We sell drive parts from a catalogue to builders of small robot joints, laboratories and instrument shops.
They ask for a cup-type strain wave reducer to fit between their own servo motor and their arm.

1. Three sizes, S, M and L, each 50:1 and sold without a motor. We expect to sell 1,500 of each a year.
2. Output torque, rated / peak: 0.4 / 0.9, 1.8 / 3.3 and 3.5 / 8.3 N m.
3. Loads at the output face: 90, 200 and 300 N radial; 270, 630 and 1,150 N axial.
4. The input runs at 3,500 rpm under rated torque, either way, with no fatigue limit on its life.
5. Backlash at the output: 1 minute of arc at most.
6. Mounting holes on circles of 25, 37.5 and 50 mm, for M2, M3 and M4: two clear, two tapped, on opposite diagonals. Screw heads may sit on either side. The mount stays within a square of 25, 36 and 48 mm.
7. Motor pilots: 17 x 1.3, 26 x 1.5 and 37 x 2 mm.
8. Output threads: three M2 on 9.8 mm, four M3 on 15.5 and six M3 on 20.5, with screws entering 3, 4 and 4 mm. Centring bores of 5, 9 and 12 mm, H7.
9. Plain motor shafts of 4, 3 and 5 mm, h6, up to 0.005, 0.015 and 0.015 mm off the pilot's centre.
10. Length behind the motor face: 18, 27 and 33 mm at most. In front, nothing on S passes the pilot; M and L may reach 10 mm into the motor adapter.
11. Mass: 25, 100 and 150 g.
12. Indoor use in any position, with some dust. Greased for life. The customer's motor closes the input end.
13. This is a premium product: accuracy comes before price.
14. We have turning, milling, grinding and sheet metal in house, and suppliers for castings, mouldings, gear cutting, heat treatment, plating and bearings.

---

**What the joint asks of the gear**

The ratio fixes the teeth. With the ring held and the cup driving the output, a cup of 100 teeth in a ring of 102 gives 100 / 2 = 50:1. Modules of 0.125, 0.2 and 0.28 mm make nominal pitch diameters of 12.5, 20 and 28 mm. A difference of two teeth means that the cup's mouth must be sprung out by one module on the radius.

At 3,500 rpm the cup flexes twice a turn, or 420,000 times an hour, so its stress must stay below the endurance limit. Taking 70 percent efficiency, the motor gives 8.3 / 50 / 0.7 = 0.24 N m at L's peak.

One minute of arc at S's pitch radius of 6.25 mm is only 0.0018 mm. Ordinary tolerances can't hold that, so cam, flexible bearing, cup and ring are graded into sets.

**Getting a body between the screw heads**

M2, M3 and M4 heads are 3.8, 5.5 and 7 mm across. On the given circles they leave 21.2, 32 and 43 mm for the body. I take 20.5, 31 and 39 mm.

A round flange reaching beyond L's 50 mm circle would break the 48 mm square. A 43 mm square with its holes on the diagonals fits, and leaves 1.6 mm outside the clearance holes.

The ring's teeth are cut in the bore of this flange. A separate ring, screwed in, finds no room on S: there is only 2 mm between the tooth roots and the pilot's edge, and an M1.6 head is 3 mm. Cutting the teeth in the flange also sends the gear's torque straight to the host.

The housing carries the output bearing. Screwing it on from the output end means passing outside the seal. Even with the body at its limit, that leaves 2.35 mm on S and 3.0 mm on M for the same 3 mm head. L would have room, but only as a fatter and heavier body. So all three housings screw onto a spigot with a fine thread: M18, M28 and M36 x 0.5. A ground land beside the thread does the centring, with 0.005 mm of play, and an O-ring sits between the two. Tightening L to 18 N m gives about 3 kN at a friction of 0.15, so 1,150 N doesn't open the seam.

**One row of balls**

Two rows would be stiffer against tilting. On L a second row with its own cage ring adds 3 + 0.8 = 3.8 mm to a length of 30, past the 33 mm limit. M breaks its limit too.

One row with four-point contact at 30 degrees carries the loads. On L, the axial load puts 1,150 / (16 x sin 30°) = 144 N on each ball. The radial load adds about 108 N, and its 5.3 mm lever about 27 N. The sum is near 280 N, against roughly 60 x 3² = 540 N for a 3 mm ball at rest. M reaches about 180 of 375 N and S about 80 of 135 N.

The races are ground directly in the housing and the output flange, both of 100Cr6, and only the races are hardened, so the threads stay soft. Pushed aside, L's flange leaves a gap of 3.4 mm, and the 3 mm balls go in there. A crown cage of PA6 then snaps into the outer race, and a lip seal closes the end.

**The cup**

The cup is 42CrMo4 with a wall and floor of 0.1, 0.15 and 0.2 mm. At peak torque the floor is worst, just outside the boss fillet. On L the shear is 8,300 / (2π x 8.8² x 0.2) = 85 MPa; S and M come to 83 and 90.

Bending the 0.28 mm rim under L's teeth to the oval gives 206,000 x 0.14 x 3 x 0.28 / 13.64² = 130 MPa before the notch effect. At the tooth roots by the mouth I estimate 410 to 425 MPa against an endurance limit of about 520, still to be tested. That is why the teeth are low, 1.4 modules, with a wide round root. At full height they are only as wide as the bearing behind them: 2, 3 and 4 mm.

The boss is a light press fit in the output flange, held by class 12.9 screws. At 70 percent of proof load and a friction of 0.12, the screws hold about 0.7, 2.5 and 9.4 N m. That falls short of the peak on S and M and is close on L, so each size also has a coiled spring pin. By ISO 8750 it shears singly at about 0.7 kN on S and 1.25 kN on M and L, so the pin alone holds 1.6, 4.6 and 7.1 N m. A thread in the boss takes a jacking screw to push the cup off.

**A shaft that isn't quite central**

A cam fixed to the motor's shaft is shortest, but it carries the shaft's offset into the mesh. On tooth flanks of about 10 degrees, an offset of 0.015 mm wedges the teeth 0.003 mm tighter at one crest and slackens them as much at the other. In a mesh graded to have next to no play, that means uneven load and backlash.

The cams of M and L therefore float on a hub, driven through an Oldham slider with 0.1 mm of travel each way. A washer and a circlip close the stack. Each pair of lugs has 0.01 mm of play; the two pairs together come to about 9 seconds of arc at L's output and 12 at M's. The hub stands out in front, where its two set screws can be reached.

S has no room for this. A hub round a 4 mm bore with 2 mm set screws is 8 mm across, inside a 9 mm cam. So S has a rigid cam with its set screws in a boss inside the cup. The user fixes it to the motor's shaft first, then pushes it into the cup.

**Making 1,500 of each**

The metal pieces are turned from bar; forging dies wouldn't pay at this volume. The ring is ductile iron, broached through, with a wider bore behind the teeth so that the tool runs out. The cup is broached while solid and hollowed afterwards, because its rim couldn't stand the cut. Cams and hubs are C45; sliders and washers are phosphor bronze. The cage is moulded. Ring and housing get thin chrome against rust.

The flexible bearings and lip seals are thinner than stock series and are bought to order. There are no cables or hoses; the host's pass outside.

**Assembly and service**

The output flange goes into the housing, then balls, cage and seal. The spring pin goes into the flange, the cup over it, then the screws. With teeth and bearings greased, this group is screwed onto the spigot with thread locker, using a pin driver. The wave generator goes in last. Lead-ins on cup and bearing add up to 0.2, 0.3 and 0.39 mm, more than the wave, so they spring the cup oval as it enters. S is shipped with its wave generator loose in the cup, and a hook through the bore draws it out for mounting. For service the wave generator comes out again, on S together with the motor's shaft; the housing isn't meant to be opened.

**Check against the brief**

- Ratio: met, 50:1.
- Torque and endless running at 3,500 rpm: the cup joint holds the peak with its pin, and the floor's shear, 90 MPa at most, is well under the 500 or so at which the steel yields. But the wave also bends the floor twice a turn. That stress and the flexible bearing's life must be worked out before release; tooth-root fatigue and the bearing's life are to be tested.
- Bearing loads: met at rest on all sizes; running life is to be tested.
- Backlash: to be tested. It depends on the grading, and on S also on the shaft's offset.
- Mount, pilots, output threads and bores: met. The flanges are 22, 32 and 43 mm square.
- Shafts: met on M and L, whose cams float 0.1 mm each way. On S the 0.005 mm, and up to 0.01 mm more from the fit of shaft and bore, go straight into the mesh. Together they shift the flanks by the same 0.003 mm as above, more than the 0.0018 mm of a minute of arc. S therefore needs a bore that centres closer on the shaft, and its running is to be tested.
- Length: met, at 15.7, 24.5 and 30 mm behind the motor face. S stays inside its pilot; the hubs of M and L stand out 6.5 and 8.3 mm.
- Mass: missed on S and L. I estimate 29, 97 and 187 g. L's iron flange and steel housing alone are about 105 g. Before release, S and L must come down to 25 and 150 g, or the buyer must accept them as they are. An aluminium flange round an iron toothed ring would save most of the excess, but it puts one more joint into a mesh that has no play to spare. The model doesn't have any of this lightening yet: on S and L, flange and toothed ring are still one piece of iron. M is to be weighed.
- Dust and grease: sealed at the output, to be tested. The input is open until the motor is on. S and M have an O-ring groove in the flange face; L has none, so its adapter must seal another way.
- Price: not costed. Grading and special bearings will weigh on it.

The gear can be driven backwards, so any brake belongs on the motor, and the host's drive must limit the torque to the peak.

design.py (build123d, millimetres) builds the pieces and their assembly, and ends with product, the parts list, where each made piece names the folder of its shop programs. Its other words: bodies: what moves as one, the first standing still; joins: how the copies of a body hold; joints: a tree, each at 0 in the pose drawn; couples: gears, screws, belts and cables; order: each copy with the way it comes from, and how far; show: about six seconds of the product at work; stands: false if it is held, hung or bolted down; mounted: what a wall, door or bench holds; bends: pressed aside as the other moves; part_of: the larger machine; yearly: how many are made in a year; spec: the ratings, loads, sizes and flows of such a product; tools: tool points with their payload; tolerances: datums, sizes and fits that matter, by piece.

FILE: design.py
"""Miniature cup-type strain wave reducers, 50 : 1, in frames 5 (S), 8 (M) and 11 (L).

Every piece is built about Z, with +Z toward the motor, save for the ball cage (toward the output) and the set screws (outward). A unit's stack is measured from the motor face of its flange.
"""
from collections import namedtuple
from math import cos, radians, sin, sqrt, tan
from types import SimpleNamespace

from build123d import *


# ---------------------------------------------------------------- sizes that all frames share
CUP_TEETH = 100
RING_TEETH = CUP_TEETH + 2
RATIO = CUP_TEETH / (RING_TEETH - CUP_TEETH)
EFFICIENCY = 0.7  # at rated torque
WAVE = 1  # modules by which the cam stands out of round, on the radius
# Double-arc teeth, low and with a fully rounded root. The sprung cup is a cone, whose wave grows from 0.87 to 1.13 modules
# across the teeth. The flanks are steep enough to stay within 0.03 module of each other all along it, and the tips are
# rounded to leave the mesh clear. Lengths are in modules, and an angle is that of a flank to the middle of its gap.
CUP_DEPTH, CUP_ROOT_RADIUS, CUP_FLANK_ANGLE = 1.4, 0.8, 11
RING_ROOT_RADIUS, RING_FLANK_ANGLE = 0.7, 10
TIP_RADIUS = 0.4
TIP_GAP = 0.04  # between the tip circles, so that the round cup slides into the ring
TOPPING = 0.02  # mm that the broaches take off the blanks' tips
BOLT_HOLE_ANGLE, BOLT_THREAD_ANGLE = 45, 135  # the flange's two diagonals
OUTPUT_HOLE_ANGLE = 90
OUTPUT_BALLS = 16  # as many as go in with the races pushed off centre
CONTACT_ANGLE = 30  # four-point contact, with balls graded for a light preload
ARCH = 0.54  # radius of a race's flank, in ball diameters
CAGE_BACK, POCKET_PLAY = 0.8, 0.1  # the cage's ring behind the balls
NECK_RADIUS = 0.5  # on the output flange, and behind the ring gear
SPIGOT_PITCH = 0.5  # fine thread of the housing, DIN 13-3
SPIGOT_STEP = 0.2  # the spigot's land over its thread
CORD, CORD_GROOVE_W, CORD_GROOVE_DEPTH = 0.8, 1.1, 0.6  # the housing's O-ring
CORD_LEAD_IN = (0.3, 0.5)  # across and along, in the housing's mouth
DRIVER_HOLES = 4  # in the housing's end, for the pin driver that tightens it
FACE_GROOVE_W, FACE_GROOVE_DEPTH = 1, 0.5  # for the motor adapter's O-ring, cord 0.7
SEAL_SETBACK, SEAL_GRIP = 0.3, 0.2  # the seal below the housing's end, and over its seat's diameter
SEAL_LEAD_IN, SEAL_NOSE = (0.2, 0.5), (0.15, 0.3)  # across and along, in the seat and on the seal
LIP_SQUEEZE = 0.15  # of the seal's radial section
STAKE_W, STAKE_OVER, STAKE_T, STAKE_DENT = 1, 0.15, 0.15, 0.3  # two lugs that hold the bearing on the cam of S
WASHER_T, WASHER_CHAMFER = 1, 0.2
SET_SCREW_ANGLES = (90, 0)
FIT = 0.005  # play of the two ground pilots, off the shaft; housings are graded to their spigots
SLIDE = 0.01  # play of an Oldham lug in its slot, graded: under 20 seconds of arc at the output
END_PLAY = 0.15  # of the coupling's stack under the circlip
FLOAT = 0.2  # play of the cam on the hub, taken up by the coupling
PRESS = 0.01  # the cam in its bearing, and the cup's boss in the output flange: light and graded
PIN_SUNK = 0.6  # the spring pin below the cup's floor
PIN_OVER, PIN_BAND = 0.05, 0.05  # its holes are drilled so much over its size, and to this band: the upper half of H12
PIN_POSITION = 0.06  # zone of each hole about the boss or its recess; the pin's coil gives by as much
LEAD_IN = 0.3  # on spigots and on the hub's nose
BREAK = 0.1  # a broken edge
PITCH = {1.6: 0.35, 2: 0.4, 2.5: 0.45, 3: 0.5, 4: 0.7, 6: 1}  # ISO metric coarse
CLEARANCE = {1.6: 1.8, 2: 2.2, 2.5: 2.7}
HEAD = {1.6: (3, 1.6), 2: (3.8, 2), 2.5: (4.5, 2.5)}  # ISO 4762
KEY = {1.6: 1.5, 2: 1.5, 2.5: 2}
SET_SCREW_KEY = {2: 0.9, 3: 1.5}
COILED_PIN = {1.5: (1.62, 1.4, 0.5, 0.3), 2: (2.13, 1.9, 0.7, 0.4)}  # ISO 8750: least free diameter, nose, its length, wall of the coil
DRILL_POINT, CARBIDE_POINT = 118, 140

# ---------------------------------------------------------------- sizes by frame: S, M, L
SIZES = dict(
    name=("S", "M", "L"),
    stands_at=((-25.6, 37.3), (0, 0), (34.5, -47.4)),
    edge=(0.2, 0.3, 0.4),  # lead-in chamfers
    # square flange and motor pilot
    flange_side=(22, 32, 43),
    flange_corners=(29, 43.5, 58),
    flange_t=(3, 5.5, 6.5),
    bolt_circle=(25, 37.5, 50),
    bolt_hole=(2.3, 3.4, 4.5),  # two, on one diagonal
    bolt_thread=(2, 3, 4),  # two, on the other
    pilot_d=(17, 26, 37),
    pilot_h=(1.3, 1.5, 2),
    face_groove_d=(19.5, 27.4, None),
    mouth_d=(13.2, 20.7, 30),
    # housing
    housing_d=(20.5, 31, 39),
    seam=(5, 8.5, 9.5),
    housing_end=(15.2, 24, 29.5),
    spigot_thread=(18, 28, 36),
    spigot_bore=(15.4, 25.4, 33.4),
    land_length=(1.5, 2.5, 2.5),
    thread_length=(1.9, 2.9, 3.4),
    driver_circle=(18.6, 28.6, 36),
    driver_hole=((1, 1.2), (1.2, 2), (1.5, 2.5)),  # diameter, depth
    # gears
    module=(0.125, 0.2, 0.28),
    ring_depth=(1.47, 1.38, 1.49),  # modules: as deep as leaves the mesh without play
    ring_face=(2.9, 4.5, 5.5),
    ring_relief=(13.1, 20.7, 29.4),  # where the chamfer behind the teeth runs out
    cup_overhang=(0.2, 0.4, 0.5),  # the mouth before the bearing's face
    cup_lead_in=((0.06, 0.3), (0.1, 0.5), (0.14, 0.6)),  # across and along
    cup_bore=(12, 19, 27),  # a sliding fit without play on the flexible bearing, graded
    cup_rim=(0.13, 0.2, 0.28),  # under the teeth
    cup_wall=(0.1, 0.15, 0.2),  # wall and diaphragm
    cup_corner=(0.4, 0.5, 0.8),
    cup_floor=(7.7, 12.5, 16.5),
    boss_d=(7.5, 11.5, 16),
    boss_t=(2, 3, 3),
    jack_thread=(1.6, 3, 6),  # a screw in it pushes the cup off the flange
    cup_screws=(3, 4, 6),
    cup_screw=((1.6, 4), (2, 6), (2.5, 6)),
    cup_pin=((1.5, 4), (2, 6), (2, 6)),  # ISO 8750, between two screws
    cup_circle=(4.5, 7.4, 11.4),
    # output bearing and flange
    race_front=(10.4, 16.7, 22.6),
    race_bore=(15.6, 24.8, 31.4),
    ball_row=(11.6, 18.5, 24.7),
    ball=(1.5, 2.5, 3),
    cage_t=(0.6, 1, 1.3),
    seal_d=(16.5, 26, 33),
    seal_w=(1.5, 3, 2),
    journal_d=(14, 22, 28),
    neck_d=(9.5, 14, 18.5),
    recess=(1.4, 2.2, 2),  # centres the cup's boss
    output_face=(15.7, 24.5, 30),
    output_pilot=((5, 2), (9, 3.5), (12, 4.5)),  # H7
    output_holes=(3, 4, 6),
    output_thread=((2, 3), (3, 4), (3, 4)),
    output_circle=(9.8, 15.5, 20.5),
    # wave generator
    cam_d=(9, 14, 20),
    cam_front=(1, 0.6, 1.2),
    cam_proud=(0.2, 0.1, 0.1),  # before the bearing's face
    shoulder_d=(9.6, 15, 21.2),
    shoulder_t=(0.6, 1.2, 1.6),
    wave_w=(2, 3, 4),
    wave_ring=(0.33, 0.45, 0.55),
    wave_lead_in=((0.14, 0.4), (0.2, 0.55), (0.25, 0.7)),  # with the cup's lead-in, more than the wave
    wave_ball=(1, 1.8, 2.7),
    wave_balls=(21, 21, 23),
    input_bore=(4, 3, 5),  # H7, for an h6 motor shaft
    bore_chamfer=(0.3, 0.4, 0.3),
    hub_d=(8, 7, 11),
    hub_end=(None, 6.5, 8.3),
    hub_back=(4.6, 6.2, 7.7),
    set_screw=((2, 2), (2, 2), (3, 3)),
    set_screw_at=(-3, 4.5, 5.3),
    # Oldham coupling: M and L only
    slider_d=(None, 13.5, 19),
    slider_bore=(None, 9.5, 14),
    slider_t=(None, 1.4, 1.4),
    slot_w=(None, 2.5, 3),
    slot_depth=(None, 0.8, 1.1),
    notch_r=(None, 0.8, 1.1),
    washer_d=(None, 15.8, 24.2),
    # circlip for a 7 mm shaft (JIS B 2804) and an 11 mm shaft (DIN 471)
    clip_groove=(None, (6.7, 0.7), (10.5, 1.1)),
    clip_t=(None, 0.65, 1),
    clip_d=(None, 9.2, 13),
    clip_offset=(None, 0.2, 0.2),
    clip_gap=(None, 1.8, 1.7),
    lug_reach=(None, 6.2, 8.6),
    lug_width=(None, (4.6, 4.2), (11.8, 7.2)),  # across both lugs, at the root and at the tip
    lug_eye=(None, (0.9, 0.9, 4.7), (1.5, 2.5, 6.6)),  # diameter, aside, down
    clip_turned=(None, 0, -20),
    rated_torque=(0.4, 1.8, 3.5),  # N m
    peak_torque=(0.9, 3.3, 8.3),  # N m
    radial_load=(90, 200, 300),  # N
    axial_load=(270, 630, 1150),  # N
    grams=(25, 100, 150),
)


def frame(column):
    """One column of SIZES, with the sizes that follow from it."""
    f = SimpleNamespace(**{key: row[column] for key, row in SIZES.items()})
    f.floats = f.slider_d is not None
    f.wave = WAVE * f.module
    f.cam_seat = f.cam_proud + f.wave_w
    f.cam_length = f.cam_seat + f.shoulder_t
    f.wave_middle = f.cam_front - f.cam_proud - f.wave_w / 2
    f.cup_root = f.cup_bore + 2 * f.cup_rim
    f.cup_tip = f.cup_root + 2 * CUP_DEPTH * f.module
    f.ring_tip = f.cup_tip + 2 * TIP_GAP * f.module
    f.ring_root = f.ring_tip + 2 * f.ring_depth * f.module
    f.teeth_from = f.cup_floor + f.wave_middle - f.wave_w / 2  # the teeth bear only where the bearing backs them
    f.teeth_to = f.teeth_from + f.wave_w
    f.cup_length = f.teeth_to + f.cup_overhang
    f.cup_pin_angle = 180 / f.cup_screws
    f.spigot_d = f.spigot_thread + SPIGOT_STEP
    f.groove_d = f.spigot_d - 2 * CORD_GROOVE_DEPTH
    f.thread_from = f.land_length + CORD_GROOVE_W
    f.spigot_length = f.thread_from + f.thread_length
    f.housing_length = f.housing_end - f.seam
    f.ball_circle = (f.journal_d + f.race_bore) / 2
    f.boss_seat = f.output_face - f.cup_floor - f.boss_t
    f.cup_thread = f.cup_screw[1] - f.boss_t
    f.cup_pin_depth = f.cup_pin[1] + PIN_SUNK - f.boss_t
    f.cup_pin_hole = f.cup_pin[0] + PIN_OVER
    if f.floats:
        f.hub_length = f.hub_end + f.hub_back
        f.slider_at = f.cam_front - f.cam_length - f.slider_t
        f.hub_flange_t = f.hub_back + f.slider_at
        f.clip_at = f.cam_front + WASHER_T + END_PLAY
        f.lug_h = f.slot_depth - BREAK
    return f


S, M, L = FRAMES = [frame(column) for column in range(3)]

# ---------------------------------------------------------------- sketches and features that pieces share
Corner = namedtuple("Corner", "d z chamfer radius", defaults=(0, 0))
UPWARD = (Align.CENTER, Align.CENTER, Align.MIN)


def half_section(corners):
    """The sketch of a turned piece, from its corners: diameter, z, and a chamfer or a radius."""
    with BuildSketch() as section:
        with BuildLine():
            Polyline(*[(c.d / 2, c.z) for c in corners], close=True)
        make_face()
        for c in corners:
            if c.chamfer or c.radius:
                corner = section.vertices().sort_by_distance((c.d / 2, c.z, 0))[0]
                chamfer(corner, c.chamfer) if c.chamfer else fillet(corner, c.radius)
    return Plane.XZ * section.sketch


def hole_section(steps, point):
    """The sketch of a blind hole from z = 0 down: (diameter, depth) of each step, and the drill's point."""
    corners, top = [Corner(0, 0)], 0
    for d, depth in steps:
        corners += [Corner(d, -top), Corner(d, -depth)]
        top = depth
    return half_section(corners + [Corner(0, -top - steps[-1][0] / 2 / tan(radians(point / 2)))])


def blind_hole(*steps, point=DRILL_POINT):
    with BuildPart(mode=Mode.PRIVATE) as hole:
        revolve(hole_section(steps, point), Axis.Z)
    return hole.part


def tap_depths(d, engaged):
    """How deep a blind thread is tapped and drilled for a screw that goes in so far."""
    return engaged + 1.5 * PITCH[d], engaged + 3.2 * PITCH[d]


def tapped_hole(d, engaged):
    tapped, drilled = tap_depths(d, engaged)
    return blind_hole((d, tapped), (d - PITCH[d], drilled))


def polar(r, degrees):
    return r * cos(radians(degrees)), r * sin(radians(degrees))


def lead_in(d, z, size, outward, upward):
    """Corners of a lead-in on the diameter d, from the face at z into the piece. size: across and along."""
    return [Corner(d + 2 * outward * size[0], z), Corner(d, z + upward * size[1])]


def tooth_gap(f, root_d, tip_d, root_radius, flank_angle):
    """Edges of one gap, about +X: a root arc, two straight flanks and two tip arcs, all tangent."""
    side, root_r, tip_r = 1 if tip_d > root_d else -1, root_radius * f.module, TIP_RADIUS * f.module
    x, y = polar(1, flank_angle)
    along, across = Vector(side * x, y), Vector(-side * y, x)
    foot = Vector(root_d / 2 + side * root_r, 0) + across * root_r
    beside = foot + across * tip_r
    flank = side * sqrt((tip_d / 2 - side * tip_r) ** 2 - beside.dot(across) ** 2) - beside.dot(along)
    shoulder, crest = foot + along * flank, (beside + along * flank).normalized() * (tip_d / 2)
    with BuildLine(mode=Mode.PRIVATE) as gap:
        Line(foot, shoulder)
        TangentArc(shoulder, crest, tangent=along)
        mirror(about=Plane.XZ)
        ThreePointArc((foot.X, -foot.Y), (root_d / 2, 0), foot)
    return gap.edges(), crest


def toothed_outline(count, gap, crest, start=0):
    """The face inside count gaps, with the land of a tooth between each two."""
    pitch = 360 / count
    land = Edge.make_line(crest, Vector(crest.X, -crest.Y).rotate(Axis.Z, pitch))
    return Face(Wire([edge.rotate(Axis.Z, start + k * pitch) for k in range(count) for edge in (*gap, land)]))


def cup_outline(f):
    """A tooth stands on +X."""
    return toothed_outline(CUP_TEETH, *tooth_gap(f, f.cup_root, f.cup_tip, CUP_ROOT_RADIUS, CUP_FLANK_ANGLE), 180 / CUP_TEETH)


def ring_outline(f):
    """A gap lies on +X, where the wave has its crest."""
    return toothed_outline(RING_TEETH, *tooth_gap(f, f.ring_root, f.ring_tip, RING_ROOT_RADIUS, RING_FLANK_ANGLE))


def arch_depth(f, z):
    """How far a race lies from the circle of ball centres, at z beside the row: two arcs that meet in a gothic arch."""
    r = ARCH * f.ball
    across, along = polar(r - f.ball / 2, CONTACT_ANGLE)
    return (r**2 - (abs(z) + along) ** 2) ** 0.5 - across


def raceway(f, z, side):
    """The sketch of the outer (side 1) or the inner (side -1) race of the output bearing."""
    reach = f.ball / 2 * 0.98
    at = lambda dz: (f.ball_circle / 2 + side * arch_depth(f, dz), z + dz)
    with BuildSketch() as race:
        with BuildLine():
            ThreePointArc(at(-reach), at(-reach / 2), at(0))
            ThreePointArc(at(0), at(reach / 2), at(reach))
            Line(at(reach), at(-reach))
        make_face()
    return Plane.XZ * race.sketch


def set_screw_holes(f, z):
    return [Plane((0, 0, z), z_dir=(*polar(1, angle), 0)) for angle in SET_SCREW_ANGLES]


# ---------------------------------------------------------------- fixed pieces
def circular_spline_section(f):
    """z = 0 on the motor face."""
    bore, step = f.ring_tip - 2 * TOPPING, f.pilot_h - f.ring_face
    groove_front, groove_back, end = (-f.seam - z for z in (f.land_length, f.thread_from, f.spigot_length))
    return [
        Corner(bore, f.pilot_h, (f.mouth_d - bore) / 2),
        Corner(f.pilot_d - FIT, f.pilot_h, max(f.edge, LEAD_IN)),
        Corner(f.pilot_d - FIT, 0),
        Corner(f.flange_corners, 0, f.edge / 2),
        Corner(f.flange_corners, -f.flange_t, BREAK),
        Corner(f.housing_d, -f.flange_t),
        Corner(f.housing_d, -f.seam, BREAK),
        # the spigot: a land that centres the housing, the O-ring's groove, and the thread that runs out in it
        Corner(f.spigot_d - FIT, -f.seam),
        Corner(f.spigot_d - FIT, groove_front),
        Corner(f.groove_d, groove_front),
        Corner(f.groove_d, groove_back),
        Corner(f.spigot_thread, groove_back),
        Corner(f.spigot_thread, end, LEAD_IN),
        Corner(f.spigot_bore, end, BREAK),
        Corner(f.spigot_bore, step, radius=NECK_RADIUS),
        Corner(f.ring_relief, step),
        Corner(bore, step + (f.ring_relief - bore) / 2),
    ]


def make_circular_spline(f):
    """The square flange, with the ring gear cut in its bore."""
    with BuildPart() as spline:
        revolve(half_section(circular_spline_section(f)), Axis.Z)
        Box(f.flange_side, f.flange_side, 4 * f.seam, mode=Mode.INTERSECT)
        if f.face_groove_d:
            with BuildSketch():
                Circle((f.face_groove_d + FACE_GROOVE_W) / 2)
                Circle((f.face_groove_d - FACE_GROOVE_W) / 2, mode=Mode.SUBTRACT)
            extrude(amount=-FACE_GROOVE_DEPTH, mode=Mode.SUBTRACT)
        with PolarLocations(f.bolt_circle / 2, 2, BOLT_HOLE_ANGLE):
            Hole(f.bolt_hole / 2)
        with PolarLocations(f.bolt_circle / 2, 2, BOLT_THREAD_ANGLE):
            Hole(f.bolt_thread / 2)
        # the ring's teeth
        with BuildSketch(Plane.XY.offset(f.pilot_h)):
            add(ring_outline(f))
        extrude(amount=-f.ring_face, mode=Mode.SUBTRACT)
    return spline.part


def housing_section(f):
    """z = 0 on the seam."""
    end, race = -f.housing_length, f.seam - f.race_front
    seat = end + SEAL_SETBACK + f.seal_w
    return [
        Corner(f.housing_d, 0, BREAK),
        Corner(f.housing_d, end, f.edge / 2),
        *lead_in(f.seal_d, end, SEAL_LEAD_IN, 1, 1),
        Corner(f.seal_d, seat),
        Corner(f.race_bore, seat),
        Corner(f.race_bore, race, BREAK),
        Corner(f.spigot_thread, race),
        Corner(f.spigot_thread, -f.thread_from),
        Corner(f.spigot_d, -f.thread_from),
        *reversed(lead_in(f.spigot_d, 0, CORD_LEAD_IN, 1, -1)),
    ]


def make_housing(f):
    """Outer race of the four-point output bearing and the seal's seat, in one piece with the tube that screws on the spigot."""
    # The gear's torque goes from the ring straight into the flange: the thread bears only the bearing's loads and its drag.
    # It is tightened with thread locker to 2.5, 8 and 18 N m (S, M, L)
    with BuildPart() as housing:
        revolve(half_section(housing_section(f)), Axis.Z)
        revolve(raceway(f, f.seam - f.ball_row, 1), Axis.Z, mode=Mode.SUBTRACT)
        driver_hole = blind_hole(f.driver_hole)
        with Locations((0, 0, -f.housing_length)):
            with PolarLocations(f.driver_circle / 2, DRIVER_HOLES):
                add(driver_hole, rotation=(180, 0, 0), mode=Mode.SUBTRACT)
    return housing.part


# ---------------------------------------------------------------- output pieces
def output_flange_section(f):
    """z = 0 on the output face."""
    pilot_d, pilot_depth = f.output_pilot
    shoulder, top = f.output_face - f.race_front, f.boss_seat + f.recess
    return [
        Corner(0, pilot_depth),
        Corner(pilot_d, pilot_depth),
        Corner(pilot_d, 0, f.edge),
        Corner(f.journal_d, 0, max(f.edge, LEAD_IN)),
        Corner(f.journal_d, shoulder, BREAK),
        Corner(f.neck_d, shoulder, radius=NECK_RADIUS),
        Corner(f.neck_d, top, f.edge),
        Corner(f.boss_d, top, LEAD_IN),
        Corner(f.boss_d, f.boss_seat),
        Corner(0, f.boss_seat),
    ]


def make_output_flange(f):
    """Inner race, seal land and the customer's mounting face in one piece"""
    with BuildPart() as flange:
        revolve(half_section(output_flange_section(f)), Axis.Z)
        revolve(raceway(f, f.output_face - f.ball_row, -1), Axis.Z, mode=Mode.SUBTRACT)
        output_thread, cup_thread = tapped_hole(*f.output_thread), tapped_hole(f.cup_screw[0], f.cup_thread)
        pin_hole = blind_hole((f.cup_pin_hole, f.cup_pin_depth), point=CARBIDE_POINT)
        with PolarLocations(f.output_circle / 2, f.output_holes, OUTPUT_HOLE_ANGLE):
            add(output_thread, rotation=(180, 0, 0), mode=Mode.SUBTRACT)
        with Locations((0, 0, f.boss_seat)):
            with PolarLocations(f.cup_circle / 2, f.cup_screws):
                add(cup_thread, mode=Mode.SUBTRACT)
            with PolarLocations(f.cup_circle / 2, 1, f.cup_pin_angle):
                add(pin_hole, mode=Mode.SUBTRACT)
    return flange.part


def ball_cage_section(f):
    """z = 0 on the row of balls. A bead round the fingers snaps into the outer race; the seal stands behind the cage."""
    inner, outer, back, reach = f.ball_circle - f.cage_t, f.ball_circle + f.cage_t, f.ball / 2 + CAGE_BACK, f.ball / 4
    bead, flank = f.race_bore + 0.75 * (f.race_bore - outer), f.ball / 6
    return [Corner(inner, back), Corner(outer, back), Corner(outer, reach + flank), Corner(bead, reach), Corner(outer, reach - flank), Corner(outer, -reach), Corner(inner, -reach)]


def make_ball_cage(f):
    """Crown cage of the output balls"""
    pocket = f.ball + POCKET_PLAY
    with BuildPart() as cage:
        revolve(half_section(ball_cage_section(f)), Axis.Z)
        with PolarLocations(f.ball_circle / 2, OUTPUT_BALLS):
            Cylinder(pocket / 2, 3 * f.cage_t, rotation=(0, 90, 0), mode=Mode.SUBTRACT)
            Box(3 * f.cage_t, pocket, pocket, align=(Align.CENTER, Align.CENTER, Align.MAX), mode=Mode.SUBTRACT)
    return cage.part


def flexspline_section(f):
    """z = 0 on the floor of the cup. The teeth slope away at both ends, and the mouth has a lead-in for the bearing."""
    wall_d, blank_d, run_out = f.cup_bore + 2 * f.cup_wall, f.cup_tip + 2 * TOPPING, f.cup_tip - f.cup_root
    return [
        Corner(f.jack_thread, -f.boss_t),
        Corner(f.boss_d + PRESS, -f.boss_t, f.edge),
        Corner(f.boss_d + PRESS, -f.cup_wall, radius=f.cup_corner),
        Corner(wall_d, -f.cup_wall, radius=f.cup_corner + f.cup_wall),
        Corner(wall_d, f.teeth_from - run_out),
        Corner(blank_d, f.teeth_from),
        Corner(blank_d, f.teeth_to),
        Corner(f.cup_root + run_out / 4, f.cup_length),
        *lead_in(f.cup_bore, f.cup_length, f.cup_lead_in, 1, -1),
        Corner(f.cup_bore, 0, radius=f.cup_corner),
        Corner(f.jack_thread, 0),
    ]


def make_flexspline(f):
    """The cup. Its boss is pressed into the output flange over a spring pin, and screwed down."""
    # In the unit the bearing springs the mouth oval by f.wave: the teeth then stand a module deep in the ring at both
    # crests, and clear it between them. The oval runs round the cup with the cam, so the cup is drawn as it is cut
    with BuildPart() as cup:
        revolve(half_section(flexspline_section(f)), Axis.Z)
        with BuildSketch(Plane.XY.offset(f.cup_length)):
            Circle(f.ring_root / 2)
            add(cup_outline(f), mode=Mode.SUBTRACT)
        extrude(amount=-f.cup_length, mode=Mode.SUBTRACT)
        with PolarLocations(f.cup_circle / 2, f.cup_screws):
            Hole(CLEARANCE[f.cup_screw[0]] / 2)
        with PolarLocations(f.cup_circle / 2, 1, f.cup_pin_angle):  # for the spring pin
            Hole(f.cup_pin_hole / 2)
    return cup.part


# ---------------------------------------------------------------- wave generator
def cam_section(f):
    """The turned blank; z = 0 on its front face. S has a boss of its own for the set screws."""
    bore = f.hub_d + FLOAT if f.floats else f.input_bore
    front = [Corner(bore, 0, BREAK if f.floats else f.bore_chamfer), Corner(f.shoulder_d, 0), Corner(f.shoulder_d, -f.cam_length, BREAK)]
    if f.floats:
        return front + [Corner(bore, -f.cam_length, f.edge)]
    back = -f.cam_front - f.hub_back
    return front + [Corner(f.hub_d, -f.cam_length), Corner(f.hub_d, back, f.edge), Corner(bore, back, BREAK)]


def cam_oval(f):
    """Half axes of the bearing's seat: the long one along X."""
    r = (f.cam_d + PRESS) / 2
    return r + f.wave, r - f.wave


def make_cam(f, staked=True):
    """Carries the flexible bearing on an oval seat, against a shoulder. Cam, bearing, cup and ring are graded into sets."""
    # The wave generator of S is shipped loose in the cup, and is drawn out by a hook through its bore. It is set with its
    # back flush with the end of the motor's shaft, which then stands 1.5 clear of the cup screws
    with BuildPart() as cam:
        revolve(half_section(cam_section(f)), Axis.Z)
        with BuildSketch():
            Circle(f.shoulder_d)
            Ellipse(*cam_oval(f), mode=Mode.SUBTRACT)
        extrude(amount=-f.cam_seat, mode=Mode.SUBTRACT)
        chamfer(cam.faces().sort_by(Axis.Z)[-1].outer_wire().edges(), f.edge)
        if f.floats:  # the slider's slot
            with Locations((0, 0, -f.cam_length)):
                Box(2 * f.shoulder_d, f.slot_w, f.slot_depth, align=UPWARD, mode=Mode.SUBTRACT)
        else:  # threads of the set screws
            with Locations(*set_screw_holes(f, f.set_screw_at - f.cam_front)):
                Cylinder(f.set_screw[0] / 2, f.hub_d, align=UPWARD, mode=Mode.SUBTRACT)
            if staked:  # at the ends of the short axis, where the bearing has no load
                with PolarLocations(cam_oval(f)[1] - f.edge, 2, 90):
                    with Locations((0, 0, -f.cam_proud)):
                        Box(f.edge + STAKE_OVER, STAKE_W, STAKE_T, align=(Align.MIN, Align.CENTER, Align.MIN))
                    Box(STAKE_DENT, STAKE_W, STAKE_T, align=(Align.MAX, Align.CENTER, Align.MAX), mode=Mode.SUBTRACT)
    return cam.part


def hub_section(f):
    """z = 0 on the back of its flange."""
    groove_d, groove_w = f.clip_groove
    groove_top = f.hub_back + f.clip_at + f.clip_t
    return [
        Corner(f.input_bore, f.hub_length, f.bore_chamfer),
        Corner(f.hub_d, f.hub_length, LEAD_IN),
        Corner(f.hub_d, groove_top),
        Corner(groove_d, groove_top),
        Corner(groove_d, groove_top - groove_w),
        Corner(f.hub_d, groove_top - groove_w),
        Corner(f.hub_d, f.hub_flange_t),
        Corner(f.slider_d, f.hub_flange_t, BREAK),
        Corner(f.slider_d, 0, BREAK),
        Corner(f.input_bore, 0, BREAK),
    ]


def notch_floor(f):
    return f.hub_d / 2 + BREAK


def make_input_hub(f):
    """Sits on the motor's shaft and turns the cam through the slider."""
    with BuildPart() as hub:
        revolve(half_section(hub_section(f)), Axis.Z)
        with BuildSketch():  # notches for the slider's lugs
            with PolarLocations(notch_floor(f), 2, 90):
                RectangleRounded(f.slider_d / 2, f.slot_w, f.notch_r, align=(Align.MIN, Align.CENTER))
        extrude(amount=f.hub_flange_t, mode=Mode.SUBTRACT)
        with Locations(*set_screw_holes(f, f.hub_back + f.set_screw_at)):
            Cylinder(f.set_screw[0] / 2, f.hub_d, align=UPWARD, mode=Mode.SUBTRACT)
    return hub.part


def slider_section(f):
    """The turned blank; z = 0 on the face that lies on the hub's flange."""
    top, bottom = f.slider_t + f.lug_h, -f.lug_h
    return [Corner(f.slider_bore, top, BREAK), Corner(f.slider_d, top, BREAK), Corner(f.slider_d, bottom, BREAK), Corner(f.slider_bore, bottom, BREAK)]


def make_oldham_slider(f):
    """Oldham slider: two lugs along X drive the cam, two along Y run in the hub"""
    with BuildPart() as slider:
        revolve(half_section(slider_section(f)), Axis.Z)
        for face, way, turned in ((f.slider_t, 1, 0), (0, -1, 90)):
            with BuildSketch(Plane.XY.offset(face)):
                Circle(f.slider_d)
                Rectangle(2 * f.slider_d, f.slot_w - SLIDE, rotation=turned, mode=Mode.SUBTRACT)
            extrude(amount=way * f.lug_h, mode=Mode.SUBTRACT)
    return slider.part


def thrust_washer_section(f):
    """z = 0 on the cam's face."""
    bore = f.hub_d + BREAK
    return [Corner(bore, WASHER_T), Corner(f.washer_d, WASHER_T, WASHER_CHAMFER), Corner(f.washer_d, 0), Corner(bore, 0)]


def make_thrust_washer(f):
    """Lies between circlip and cam, and shuts the bearing in on its seat."""
    with BuildPart() as washer:
        revolve(half_section(thrust_washer_section(f)), Axis.Z)
    return washer.part


# ---------------------------------------------------------------- bought pieces
def wave_path(f):
    """Half axes of the oval on which the wave bearing's balls run."""
    r = (f.cam_d + f.cup_bore) / 4
    return r + f.wave, r - f.wave


def wave_ring_section(f, track, side):
    """The sketch of the flexible bearing's outer (side 1) or inner (side -1) ring, beside a ball on the radius track."""
    seat, back = track + side * (f.cup_bore - f.cam_d) / 4, -f.wave_w / 2
    with BuildSketch() as section:
        with Locations((seat - side * f.wave_ring / 2, 0)):
            RectangleRounded(f.wave_ring, f.wave_w, BREAK)
        with Locations((track, 0)):
            Circle(f.wave_ball / 2, mode=Mode.SUBTRACT)
        if side > 0:  # the lead-in that springs the cup oval as the ring goes in
            across, along = f.wave_lead_in
            Polygon((seat - across, back), (seat, back), (seat, back + along), align=None, mode=Mode.SUBTRACT)
    return Plane.XZ * section.sketch


def make_wave_bearing_inner_ring(f):
    """Oval, as it is pressed on the cam; z = 0 on the balls."""
    long, short = wave_path(f)
    with BuildPart() as ring:
        sweep(wave_ring_section(f, long, -1), Edge.make_ellipse(long, short), is_frenet=True)
    return ring.part


def make_wave_bearing_outer_ring(f):
    """Oval, as the balls hold it; its crests press the cup's mouth out. z = 0 on the balls."""
    # The ring goes round with the cup, while its oval runs on with the cam; it is drawn at one instant
    long, short = wave_path(f)
    with BuildPart() as ring:
        sweep(wave_ring_section(f, long, 1), Edge.make_ellipse(long, short), is_frenet=True)
    return ring.part


def make_wave_bearing_balls(f):
    """The flexible bearing's balls in their polyamide cage, which is open toward the motor."""
    long, short = wave_path(f)
    wall = f.wave_ball / 6
    with BuildPart() as balls:
        with BuildSketch(Plane.XY.offset(-f.wave_w / 2)):
            Ellipse(long + wall, short + wall)
            Ellipse(long - wall, short - wall, mode=Mode.SUBTRACT)
        extrude(amount=f.wave_w / 2 - wall)
        for k in range(f.wave_balls):
            x, y = polar(1, k * 360 / f.wave_balls)
            with Locations((long * x, short * y, 0)):
                Sphere(f.wave_ball / 2)
    return balls.part


def make_circlip(f):
    eye_d, eye_aside, eye_down = f.lug_eye
    root, tip = f.lug_width
    with BuildPart() as clip:
        with BuildSketch():
            Polygon((-root / 2, -f.hub_d / 4), (-tip / 2, -f.lug_reach), (tip / 2, -f.lug_reach), (root / 2, -f.hub_d / 4), align=None)
            Circle(f.lug_reach, mode=Mode.INTERSECT)
            with Locations((0, f.clip_offset)):
                Circle(f.clip_d / 2)
            Circle(f.clip_groove[0] / 2, mode=Mode.SUBTRACT)
            Rectangle(f.clip_gap, 2 * f.lug_reach, align=(Align.CENTER, Align.MAX), mode=Mode.SUBTRACT)
            with Locations((-eye_aside, -eye_down), (eye_aside, -eye_down)):
                Circle(eye_d / 2, mode=Mode.SUBTRACT)
        extrude(amount=f.clip_t)
    return clip.part


def make_seal(f):
    """Lip seal at its free size, its back at z = 0 and its lip toward the grease"""
    room = f.seal_d - f.journal_d
    outer, lip, skin = f.seal_d + SEAL_GRIP, f.journal_d - LIP_SQUEEZE * room, room / 4
    nose = reversed(lead_in(outer, f.seal_w, SEAL_NOSE, -1, -1))
    corners = [(outer, 0), *nose, (outer - skin, f.seal_w), (outer - skin, skin / 2), (lip + 2 * skin, skin / 2),
               (lip + skin, f.seal_w * 0.9), (lip, f.seal_w * 0.8), (lip, f.seal_w * 0.6), (lip + skin, 0)]
    with BuildPart() as seal:
        revolve(half_section([Corner(*c) for c in corners]), Axis.Z)
    return seal.part


def make_o_ring(f):
    with BuildPart() as ring:
        Torus((f.groove_d + CORD) / 2, CORD / 2)
    return ring.part


def make_ball(f):
    with BuildPart() as ball:
        Sphere(f.ball / 2)
    return ball.part


def make_spring_pin(d, length):
    """ISO 8750 at its free size, from z = 0 up."""
    free, nose, taper, wall = COILED_PIN[d]
    corners = [(nose, 0), (free, taper), (free, length - taper), (nose, length), (free - 2 * wall, length), (free - 2 * wall, 0)]
    with BuildPart() as pin:
        revolve(half_section([Corner(*c) for c in corners]), Axis.Z)
    return pin.part


def make_screw(d, length):
    head_d, head_h = HEAD[d]
    with BuildPart() as screw:
        revolve(half_section([Corner(0, head_h), Corner(head_d, head_h, head_h / 10), Corner(head_d, 0), Corner(d, 0),
                              Corner(d, -length, 0.6 * PITCH[d]), Corner(0, -length)]), Axis.Z)
        with BuildSketch(Plane.XY.offset(head_h)):
            RegularPolygon(KEY[d] / 2, 6, major_radius=False)
        extrude(amount=-0.55 * head_h, mode=Mode.SUBTRACT)
    return screw.part


def make_set_screw(d, length):
    """ISO 4026, its top at z = 0."""
    with BuildPart() as screw:
        revolve(half_section([Corner(0, 0), Corner(d, 0), Corner(d, -length, 0.6 * PITCH[d]), Corner(0, -length)]), Axis.Z)
        with BuildSketch():
            RegularPolygon(SET_SCREW_KEY[d] / 2, 6, major_radius=False)
        extrude(amount=-0.39 * length, mode=Mode.SUBTRACT)
    return screw.part


# ---------------------------------------------------------------- where the pieces sit
def at(f, z=0):
    """A place on a unit's axis, z before the motor face. The units lie side by side, each held by its flange, the input toward -y."""
    return Pos(*f.stands_at, f.flange_side / 2) * Rot(90, 0, 0) * Pos(0, 0, z)


def around(f, z, circle, count, start=0):
    return [at(f, z) * place for place in PolarLocations(circle / 2, count, start)]


def copies(places, piece):
    return [place * piece for place in places]


def balls(f):
    return copies(around(f, -f.ball_row, f.ball_circle, OUTPUT_BALLS), make_ball(f))


def cup_pins(f):
    """The pin stands in the flange first, and clocks the cup before the boss enters."""
    return copies(around(f, -f.cup_floor - PIN_SUNK - f.cup_pin[1], f.cup_circle, 1, f.cup_pin_angle), make_spring_pin(*f.cup_pin))


def cup_screws(f):
    return copies(around(f, -f.cup_floor, f.cup_circle, f.cup_screws), make_screw(*f.cup_screw))


def set_screws(f):
    """Drawn where their points bear on the motor's shaft. Those of S are tightened before the cam goes into the cup."""
    top = Pos(0, 0, f.input_bore / 2 + f.set_screw[1])
    return copies([at(f) * hole.location * top for hole in set_screw_holes(f, f.set_screw_at)], make_set_screw(*f.set_screw))


if __name__ == "__main__":
    assembly = Compound(children=[
        at(L) * make_circular_spline(L),  # Circular spline L-1
        at(L, -L.seam - L.thread_from + CORD_GROOVE_W / 2) * make_o_ring(L),  # O-ring L-1
        at(L, -L.seam) * make_housing(L),  # Housing L-1
        at(L, -L.housing_end + SEAL_SETBACK) * make_seal(L),  # Seal L-1
        at(L, -L.output_face) * make_output_flange(L),  # Output flange L-1
        *balls(L),  # Ball L
        at(L, -L.ball_row) * Rot(180, 0, 0) * make_ball_cage(L),  # Ball cage L-1
        at(L, -L.cup_floor) * make_flexspline(L),  # Flexspline L-1
        *cup_pins(L),  # Cup pin L
        *cup_screws(L),  # Cup screw L
        at(L, L.cam_front) * make_cam(L),  # Cam L-1
        at(L, L.wave_middle) * make_wave_bearing_inner_ring(L),  # Wave bearing inner ring L-1
        at(L, L.wave_middle) * make_wave_bearing_balls(L),  # Wave bearing balls L-1
        at(L, L.wave_middle) * make_wave_bearing_outer_ring(L),  # Wave bearing outer ring L-1
        *set_screws(L),  # Set screw L
        at(L, -L.hub_back) * make_input_hub(L),  # Input hub L-1
        at(L, L.slider_at) * make_oldham_slider(L),  # Oldham slider L-1
        at(L, L.cam_front) * make_thrust_washer(L),  # Thrust washer L-1
        at(L, L.clip_at) * Rot(0, 0, L.clip_turned) * make_circlip(L),  # Circlip L-1
        at(M) * make_circular_spline(M),  # Circular spline M-1
        at(M, -M.seam - M.thread_from + CORD_GROOVE_W / 2) * make_o_ring(M),  # O-ring M-1
        at(M, -M.seam) * make_housing(M),  # Housing M-1
        at(M, -M.housing_end + SEAL_SETBACK) * make_seal(M),  # Seal M-1
        at(M, -M.output_face) * make_output_flange(M),  # Output flange M-1
        *balls(M),  # Ball M
        at(M, -M.ball_row) * Rot(180, 0, 0) * make_ball_cage(M),  # Ball cage M-1
        at(M, -M.cup_floor) * make_flexspline(M),  # Flexspline M-1
        *cup_pins(M),  # Cup pin M
        *cup_screws(M),  # Cup screw M
        at(M, M.cam_front) * make_cam(M),  # Cam M-1
        at(M, M.wave_middle) * make_wave_bearing_inner_ring(M),  # Wave bearing inner ring M-1
        at(M, M.wave_middle) * make_wave_bearing_balls(M),  # Wave bearing balls M-1
        at(M, M.wave_middle) * make_wave_bearing_outer_ring(M),  # Wave bearing outer ring M-1
        *set_screws(M),  # Set screw M
        at(M, -M.hub_back) * make_input_hub(M),  # Input hub M-1
        at(M, M.slider_at) * make_oldham_slider(M),  # Oldham slider M-1
        at(M, M.cam_front) * make_thrust_washer(M),  # Thrust washer M-1
        at(M, M.clip_at) * Rot(0, 0, M.clip_turned) * make_circlip(M),  # Circlip M-1
        at(S) * make_circular_spline(S),  # Circular spline S-1
        at(S, -S.seam - S.thread_from + CORD_GROOVE_W / 2) * make_o_ring(S),  # O-ring S-1
        at(S, -S.seam) * make_housing(S),  # Housing S-1
        at(S, -S.housing_end + SEAL_SETBACK) * make_seal(S),  # Seal S-1
        at(S, -S.output_face) * make_output_flange(S),  # Output flange S-1
        *balls(S),  # Ball S
        at(S, -S.ball_row) * Rot(180, 0, 0) * make_ball_cage(S),  # Ball cage S-1
        at(S, -S.cup_floor) * make_flexspline(S),  # Flexspline S-1
        *cup_pins(S),  # Cup pin S
        *cup_screws(S),  # Cup screw S
        at(S, S.cam_front) * make_cam(S),  # Cam S-1
        at(S, S.wave_middle) * make_wave_bearing_inner_ring(S),  # Wave bearing inner ring S-1
        at(S, S.wave_middle) * make_wave_bearing_balls(S),  # Wave bearing balls S-1
        at(S, S.wave_middle) * make_wave_bearing_outer_ring(S),  # Wave bearing outer ring S-1
        *set_screws(S),  # Set screw S
    ])


# ---------------------------------------------------------------- the product
TO_MOTOR, TO_OUTPUT = [0, -1, 0], [0, 1, 0]


def named(f, piece, count=1):
    return [f"{piece} {f.name}-{k + 1}" for k in range(count)]


def one(f, piece):
    return named(f, piece)[0]


def on_axis(f, z=0):
    return list(at(f, z).position)


def wave_bearing(f):
    return [one(f, f"Wave bearing {part}") for part in ("inner ring", "balls", "outer ring")]


def pieces_of(f):
    made = lambda piece, material, finish, **more: {piece: {"folder": f"{piece} {f.name}".lower().replace(" ", "_"), "material": material, "finish": finish, **more}}
    thread = lambda male, z: [{"male": male, "d": f.spigot_thread, "pitch": SPIGOT_PITCH, "from": [0, 0, z - f.thread_from], "to": [0, 0, z - f.spigot_length]}]
    # The flexible bearings and the lip seals are thinner than the stock series, and are bought to order in these sizes.
    flexible_bearing = {"bought": f"flexible ball bearing {f.cam_d} x {f.cup_bore} x {f.wave_w}", "material": "bearing steel 100Cr6", "finish": "steel"}
    pieces = {
        **made("Circular spline", "ductile iron", "chrome", threads=thread(True, -f.seam)),
        **made("Housing", "bearing steel 100Cr6", "chrome", threads=thread(False, 0)),
        **made("Output flange", "bearing steel 100Cr6", "steel"),
        **made("Ball cage", "PA6", "white plastic", flexible=True),
        **made("Flexspline", "alloy steel 42CrMo4", "steel", flexible=True),
        **made("Cam", "steel C45", "steel", **({} if f.floats else {"set": True})),
        "Wave bearing inner ring": flexible_bearing,
        "Wave bearing balls": flexible_bearing,
        "Wave bearing outer ring": {**flexible_bearing, "flexible": True},
        "Ball": {"bought": f"BALL {f.ball}"},
        "Seal": {"bought": f"rotary lip seal {f.journal_d} x {f.seal_d} x {f.seal_w} NBR", "material": "rubber NBR", "finish": "black rubber"},
        "O-ring": {"bought": f"ORING {f.groove_d:g}x{CORD}", "material": "rubber NBR"},
        "Cup pin": {"bought": "coiled spring pin ISO 8750 {} x {}".format(*f.cup_pin), "material": "spring steel", "finish": "steel"},
        "Cup screw": {"bought": "ISO4762 M{}x{}".format(*f.cup_screw)},
        "Set screw": {"bought": "ISO4026 M{}x{}".format(*f.set_screw), "finish": "steel"},
    }
    if f.floats:
        pieces |= {
            **made("Input hub", "steel C45", "steel"),
            **made("Oldham slider", "phosphor bronze", "bronze"),
            **made("Thrust washer", "phosphor bronze", "bronze"),
            "Circlip": {"bought": f"external circlip {f.hub_d} x {f.clip_t}", "material": "spring steel", "finish": "steel", "flexible": True},
        }
    return {f"{piece} {f.name}": entry for piece, entry in pieces.items()}


def bodies_of(f):
    # Balls and cages run slower than their inner races; each set is listed with its inner race
    # Hub, slider and cam turn as one; their cross slides of FLOAT / 2 each way are not listed as joints
    *on_cam, in_cup = wave_bearing(f)
    coupling = [one(f, piece) for piece in ("Input hub", "Oldham slider", "Thrust washer", "Circlip")] if f.floats else []
    output = [one(f, piece) for piece in ("Output flange", "Flexspline", "Cup pin", "Ball cage")]
    return {
        f"input {f.name}": [one(f, "Cam"), *on_cam, *named(f, "Set screw", 2), *coupling],
        f"output {f.name}": [*output, in_cup, *named(f, "Cup screw", f.cup_screws), *named(f, "Ball", OUTPUT_BALLS)],
    }


def joints_of(f):
    # The input has no bearing in the frame: the cup centres it, and the host motor's shaft holds it along the axis
    return [
        {"name": f"input {f.name}", "type": "hinge", "on": "frame", "moves": f"input {f.name}", "at": on_axis(f, f.wave_middle), "axis": TO_MOTOR},
        {"name": f"output {f.name}", "type": "hinge", "on": "frame", "moves": f"output {f.name}", "at": on_axis(f, -f.ball_row), "axis": TO_MOTOR},
    ]


def joins_of(f):
    # Housing, cup screws and set screws go in with thread locker, which is not listed as a join
    # The bearing is pressed on every cam. On M and L the thrust washer stops it from walking off, and on S two stakes.
    return [
        [one(f, "Wave bearing inner ring"), one(f, "Cam"), "press" if f.floats else "stake"],
        [one(f, "Seal"), one(f, "Housing"), "press"],
        [one(f, "Cup pin"), one(f, "Output flange"), "press"],
        [one(f, "Cup pin"), one(f, "Flexspline"), "press"],
        [one(f, "Flexspline"), one(f, "Output flange"), "press"],
    ]


def tolerances_of(f):
    """The pin's two holes, each about the diameter that centres the cup."""
    def pin_hole(z):
        return {"features": [{"at": [*polar(f.cup_circle / 2, f.cup_pin_angle), z], "d": f.cup_pin_hole, "size": [0, PIN_BAND], "position": PIN_POSITION}]}

    return {f"Flexspline {f.name}": pin_hole(-f.boss_t / 2), f"Output flange {f.name}": pin_hole(f.boss_seat - f.cup_pin_depth / 2)}


def ball_steps(f):
    """The flange is pushed aside; each ball goes in at the wide side and is rolled round to its place, the farthest first."""
    gap = (f.race_bore - f.journal_d) / 2
    angles = [(k * 360 / OUTPUT_BALLS + 180) % 360 - 180 for k in range(OUTPUT_BALLS)]
    return [{"put": [ball], "turn": {"at": on_axis(f), "axis": TO_MOTOR, "angle": -angle}, "aside": {one(f, "Output flange"): [-gap, 0, 0]},
             "path": [[-gap / 2, 0, 0], [0, f.housing_length, 0]]}
            for angle, ball in sorted(zip(angles, named(f, "Ball", OUTPUT_BALLS)), key=lambda pair: -abs(pair[0]))]


def order_of(f):
    def put(copies, way, travel=f.output_face):
        return {"put": copies if isinstance(copies, list) else [one(f, copies)], "from": way, "travel": travel}

    # Teeth, bearings, coupling and seals are greased as they go in; the grease is not drawn
    output = [
        {"put": [one(f, "Housing")]},
        put("Output flange", TO_OUTPUT), *ball_steps(f), put("Ball cage", TO_OUTPUT), put("Seal", TO_OUTPUT),
        put("Cup pin", TO_MOTOR), put("Flexspline", TO_MOTOR), put(named(f, "Cup screw", f.cup_screws), TO_MOTOR),
    ]
    wave = [{"put": [one(f, "Cam")]}, put(wave_bearing(f), TO_MOTOR)]
    if f.floats:
        wave += [put("Oldham slider", TO_OUTPUT), put("Input hub", TO_OUTPUT), put("Thrust washer", TO_MOTOR), put("Circlip", TO_MOTOR)]
    for screw, angle in zip(named(f, "Set screw", 2), SET_SCREW_ANGLES):
        x, z = polar(1, angle)
        wave.append(put([screw], [round(x), 0, round(z)], f.hub_d))
    return [
        put("Circular spline", [0, 0, 1]),
        put("O-ring", TO_OUTPUT),
        {"group": f"output {f.name}", "steps": output},
        put([f"@output {f.name}"], TO_OUTPUT),
        {"group": f"wave generator {f.name}", "steps": wave},
        put([f"@wave generator {f.name}"], TO_MOTOR),
    ]


def of_all(listed):
    return [entry for f in (L, M, S) for entry in listed(f)]


product = {
    "name": "Miniature cup-type strain wave reducers, frames 5, 8 and 11",
    "yearly": 1500,  # of each frame
    "part_of": "servo-driven robot joint",  # motor, brake, encoder and cables belong to the host
    "stands": False,
    "mounted": of_all(lambda f: named(f, "Circular spline")),
    "pieces": dict(of_all(lambda f: pieces_of(f).items())),
    "bodies": {"frame": of_all(lambda f: named(f, "Circular spline")), **dict(of_all(lambda f: bodies_of(f).items()))},
    "joins": of_all(joins_of),
    "joints": of_all(joints_of),
    # One turn of the wave sets the cup back by the two teeth that it has fewer than the ring.
    "couples": of_all(lambda f: [{"follows": f"output {f.name}", "drive": f"input {f.name}", "ratio": -1 / RATIO,
                                  "between": [one(f, "Flexspline"), one(f, "Wave bearing balls")]}]),
    # The balls bend the outer ring, and the outer ring bends the cup.
    "bends": of_all(lambda f: [[one(f, "Wave bearing outer ring"), one(f, "Wave bearing balls")], [one(f, "Flexspline"), one(f, "Wave bearing outer ring")]]),
    "order": of_all(order_of),
    "tolerances": dict(of_all(lambda f: tolerances_of(f).items())),
    "show": [
        {"move": {f"input {f.name}": 360 for f in FRAMES}, "seconds": 2},
        {"move": {f"input {f.name}": 180 * RATIO for f in FRAMES}, "seconds": 4, "steady": True},
    ],
    # A reducer is rated by torque and bearing load; the payload is the mass that weighs as much as the radial load
    "tools": of_all(lambda f: [{"on": one(f, "Output flange"), "at": on_axis(f, -f.output_face), "payload_kg": f.radial_load / 10}]),
    "spec": {
        "grams": sum(f.grams for f in FRAMES),
        "mates": of_all(lambda f: [[one(f, "Circular spline"), f"PCD {f.bolt_circle}"], [one(f, "Output flange"), f"PCD {f.output_circle}"]]),
        "work": of_all(lambda f: [{"drive": f"input {f.name}", "by": "motor", "out": f"output {f.name}", "travel": 360 / RATIO,
                                   "newtons": 1000 * f.rated_torque, "rated": round(1000 * f.rated_torque / RATIO / EFFICIENCY)}]),
        "loads": of_all(lambda f: [{"joint": f"output {f.name}", "newton_metres": f.peak_torque},
                                   {"on": one(f, "Output flange"), "newtons": f.radial_load, "way": [0, 0, -1], "at": on_axis(f, -f.output_face)},
                                   {"on": one(f, "Output flange"), "newtons": f.axial_load, "way": TO_OUTPUT, "at": on_axis(f, -f.output_face)}]),
    },
}
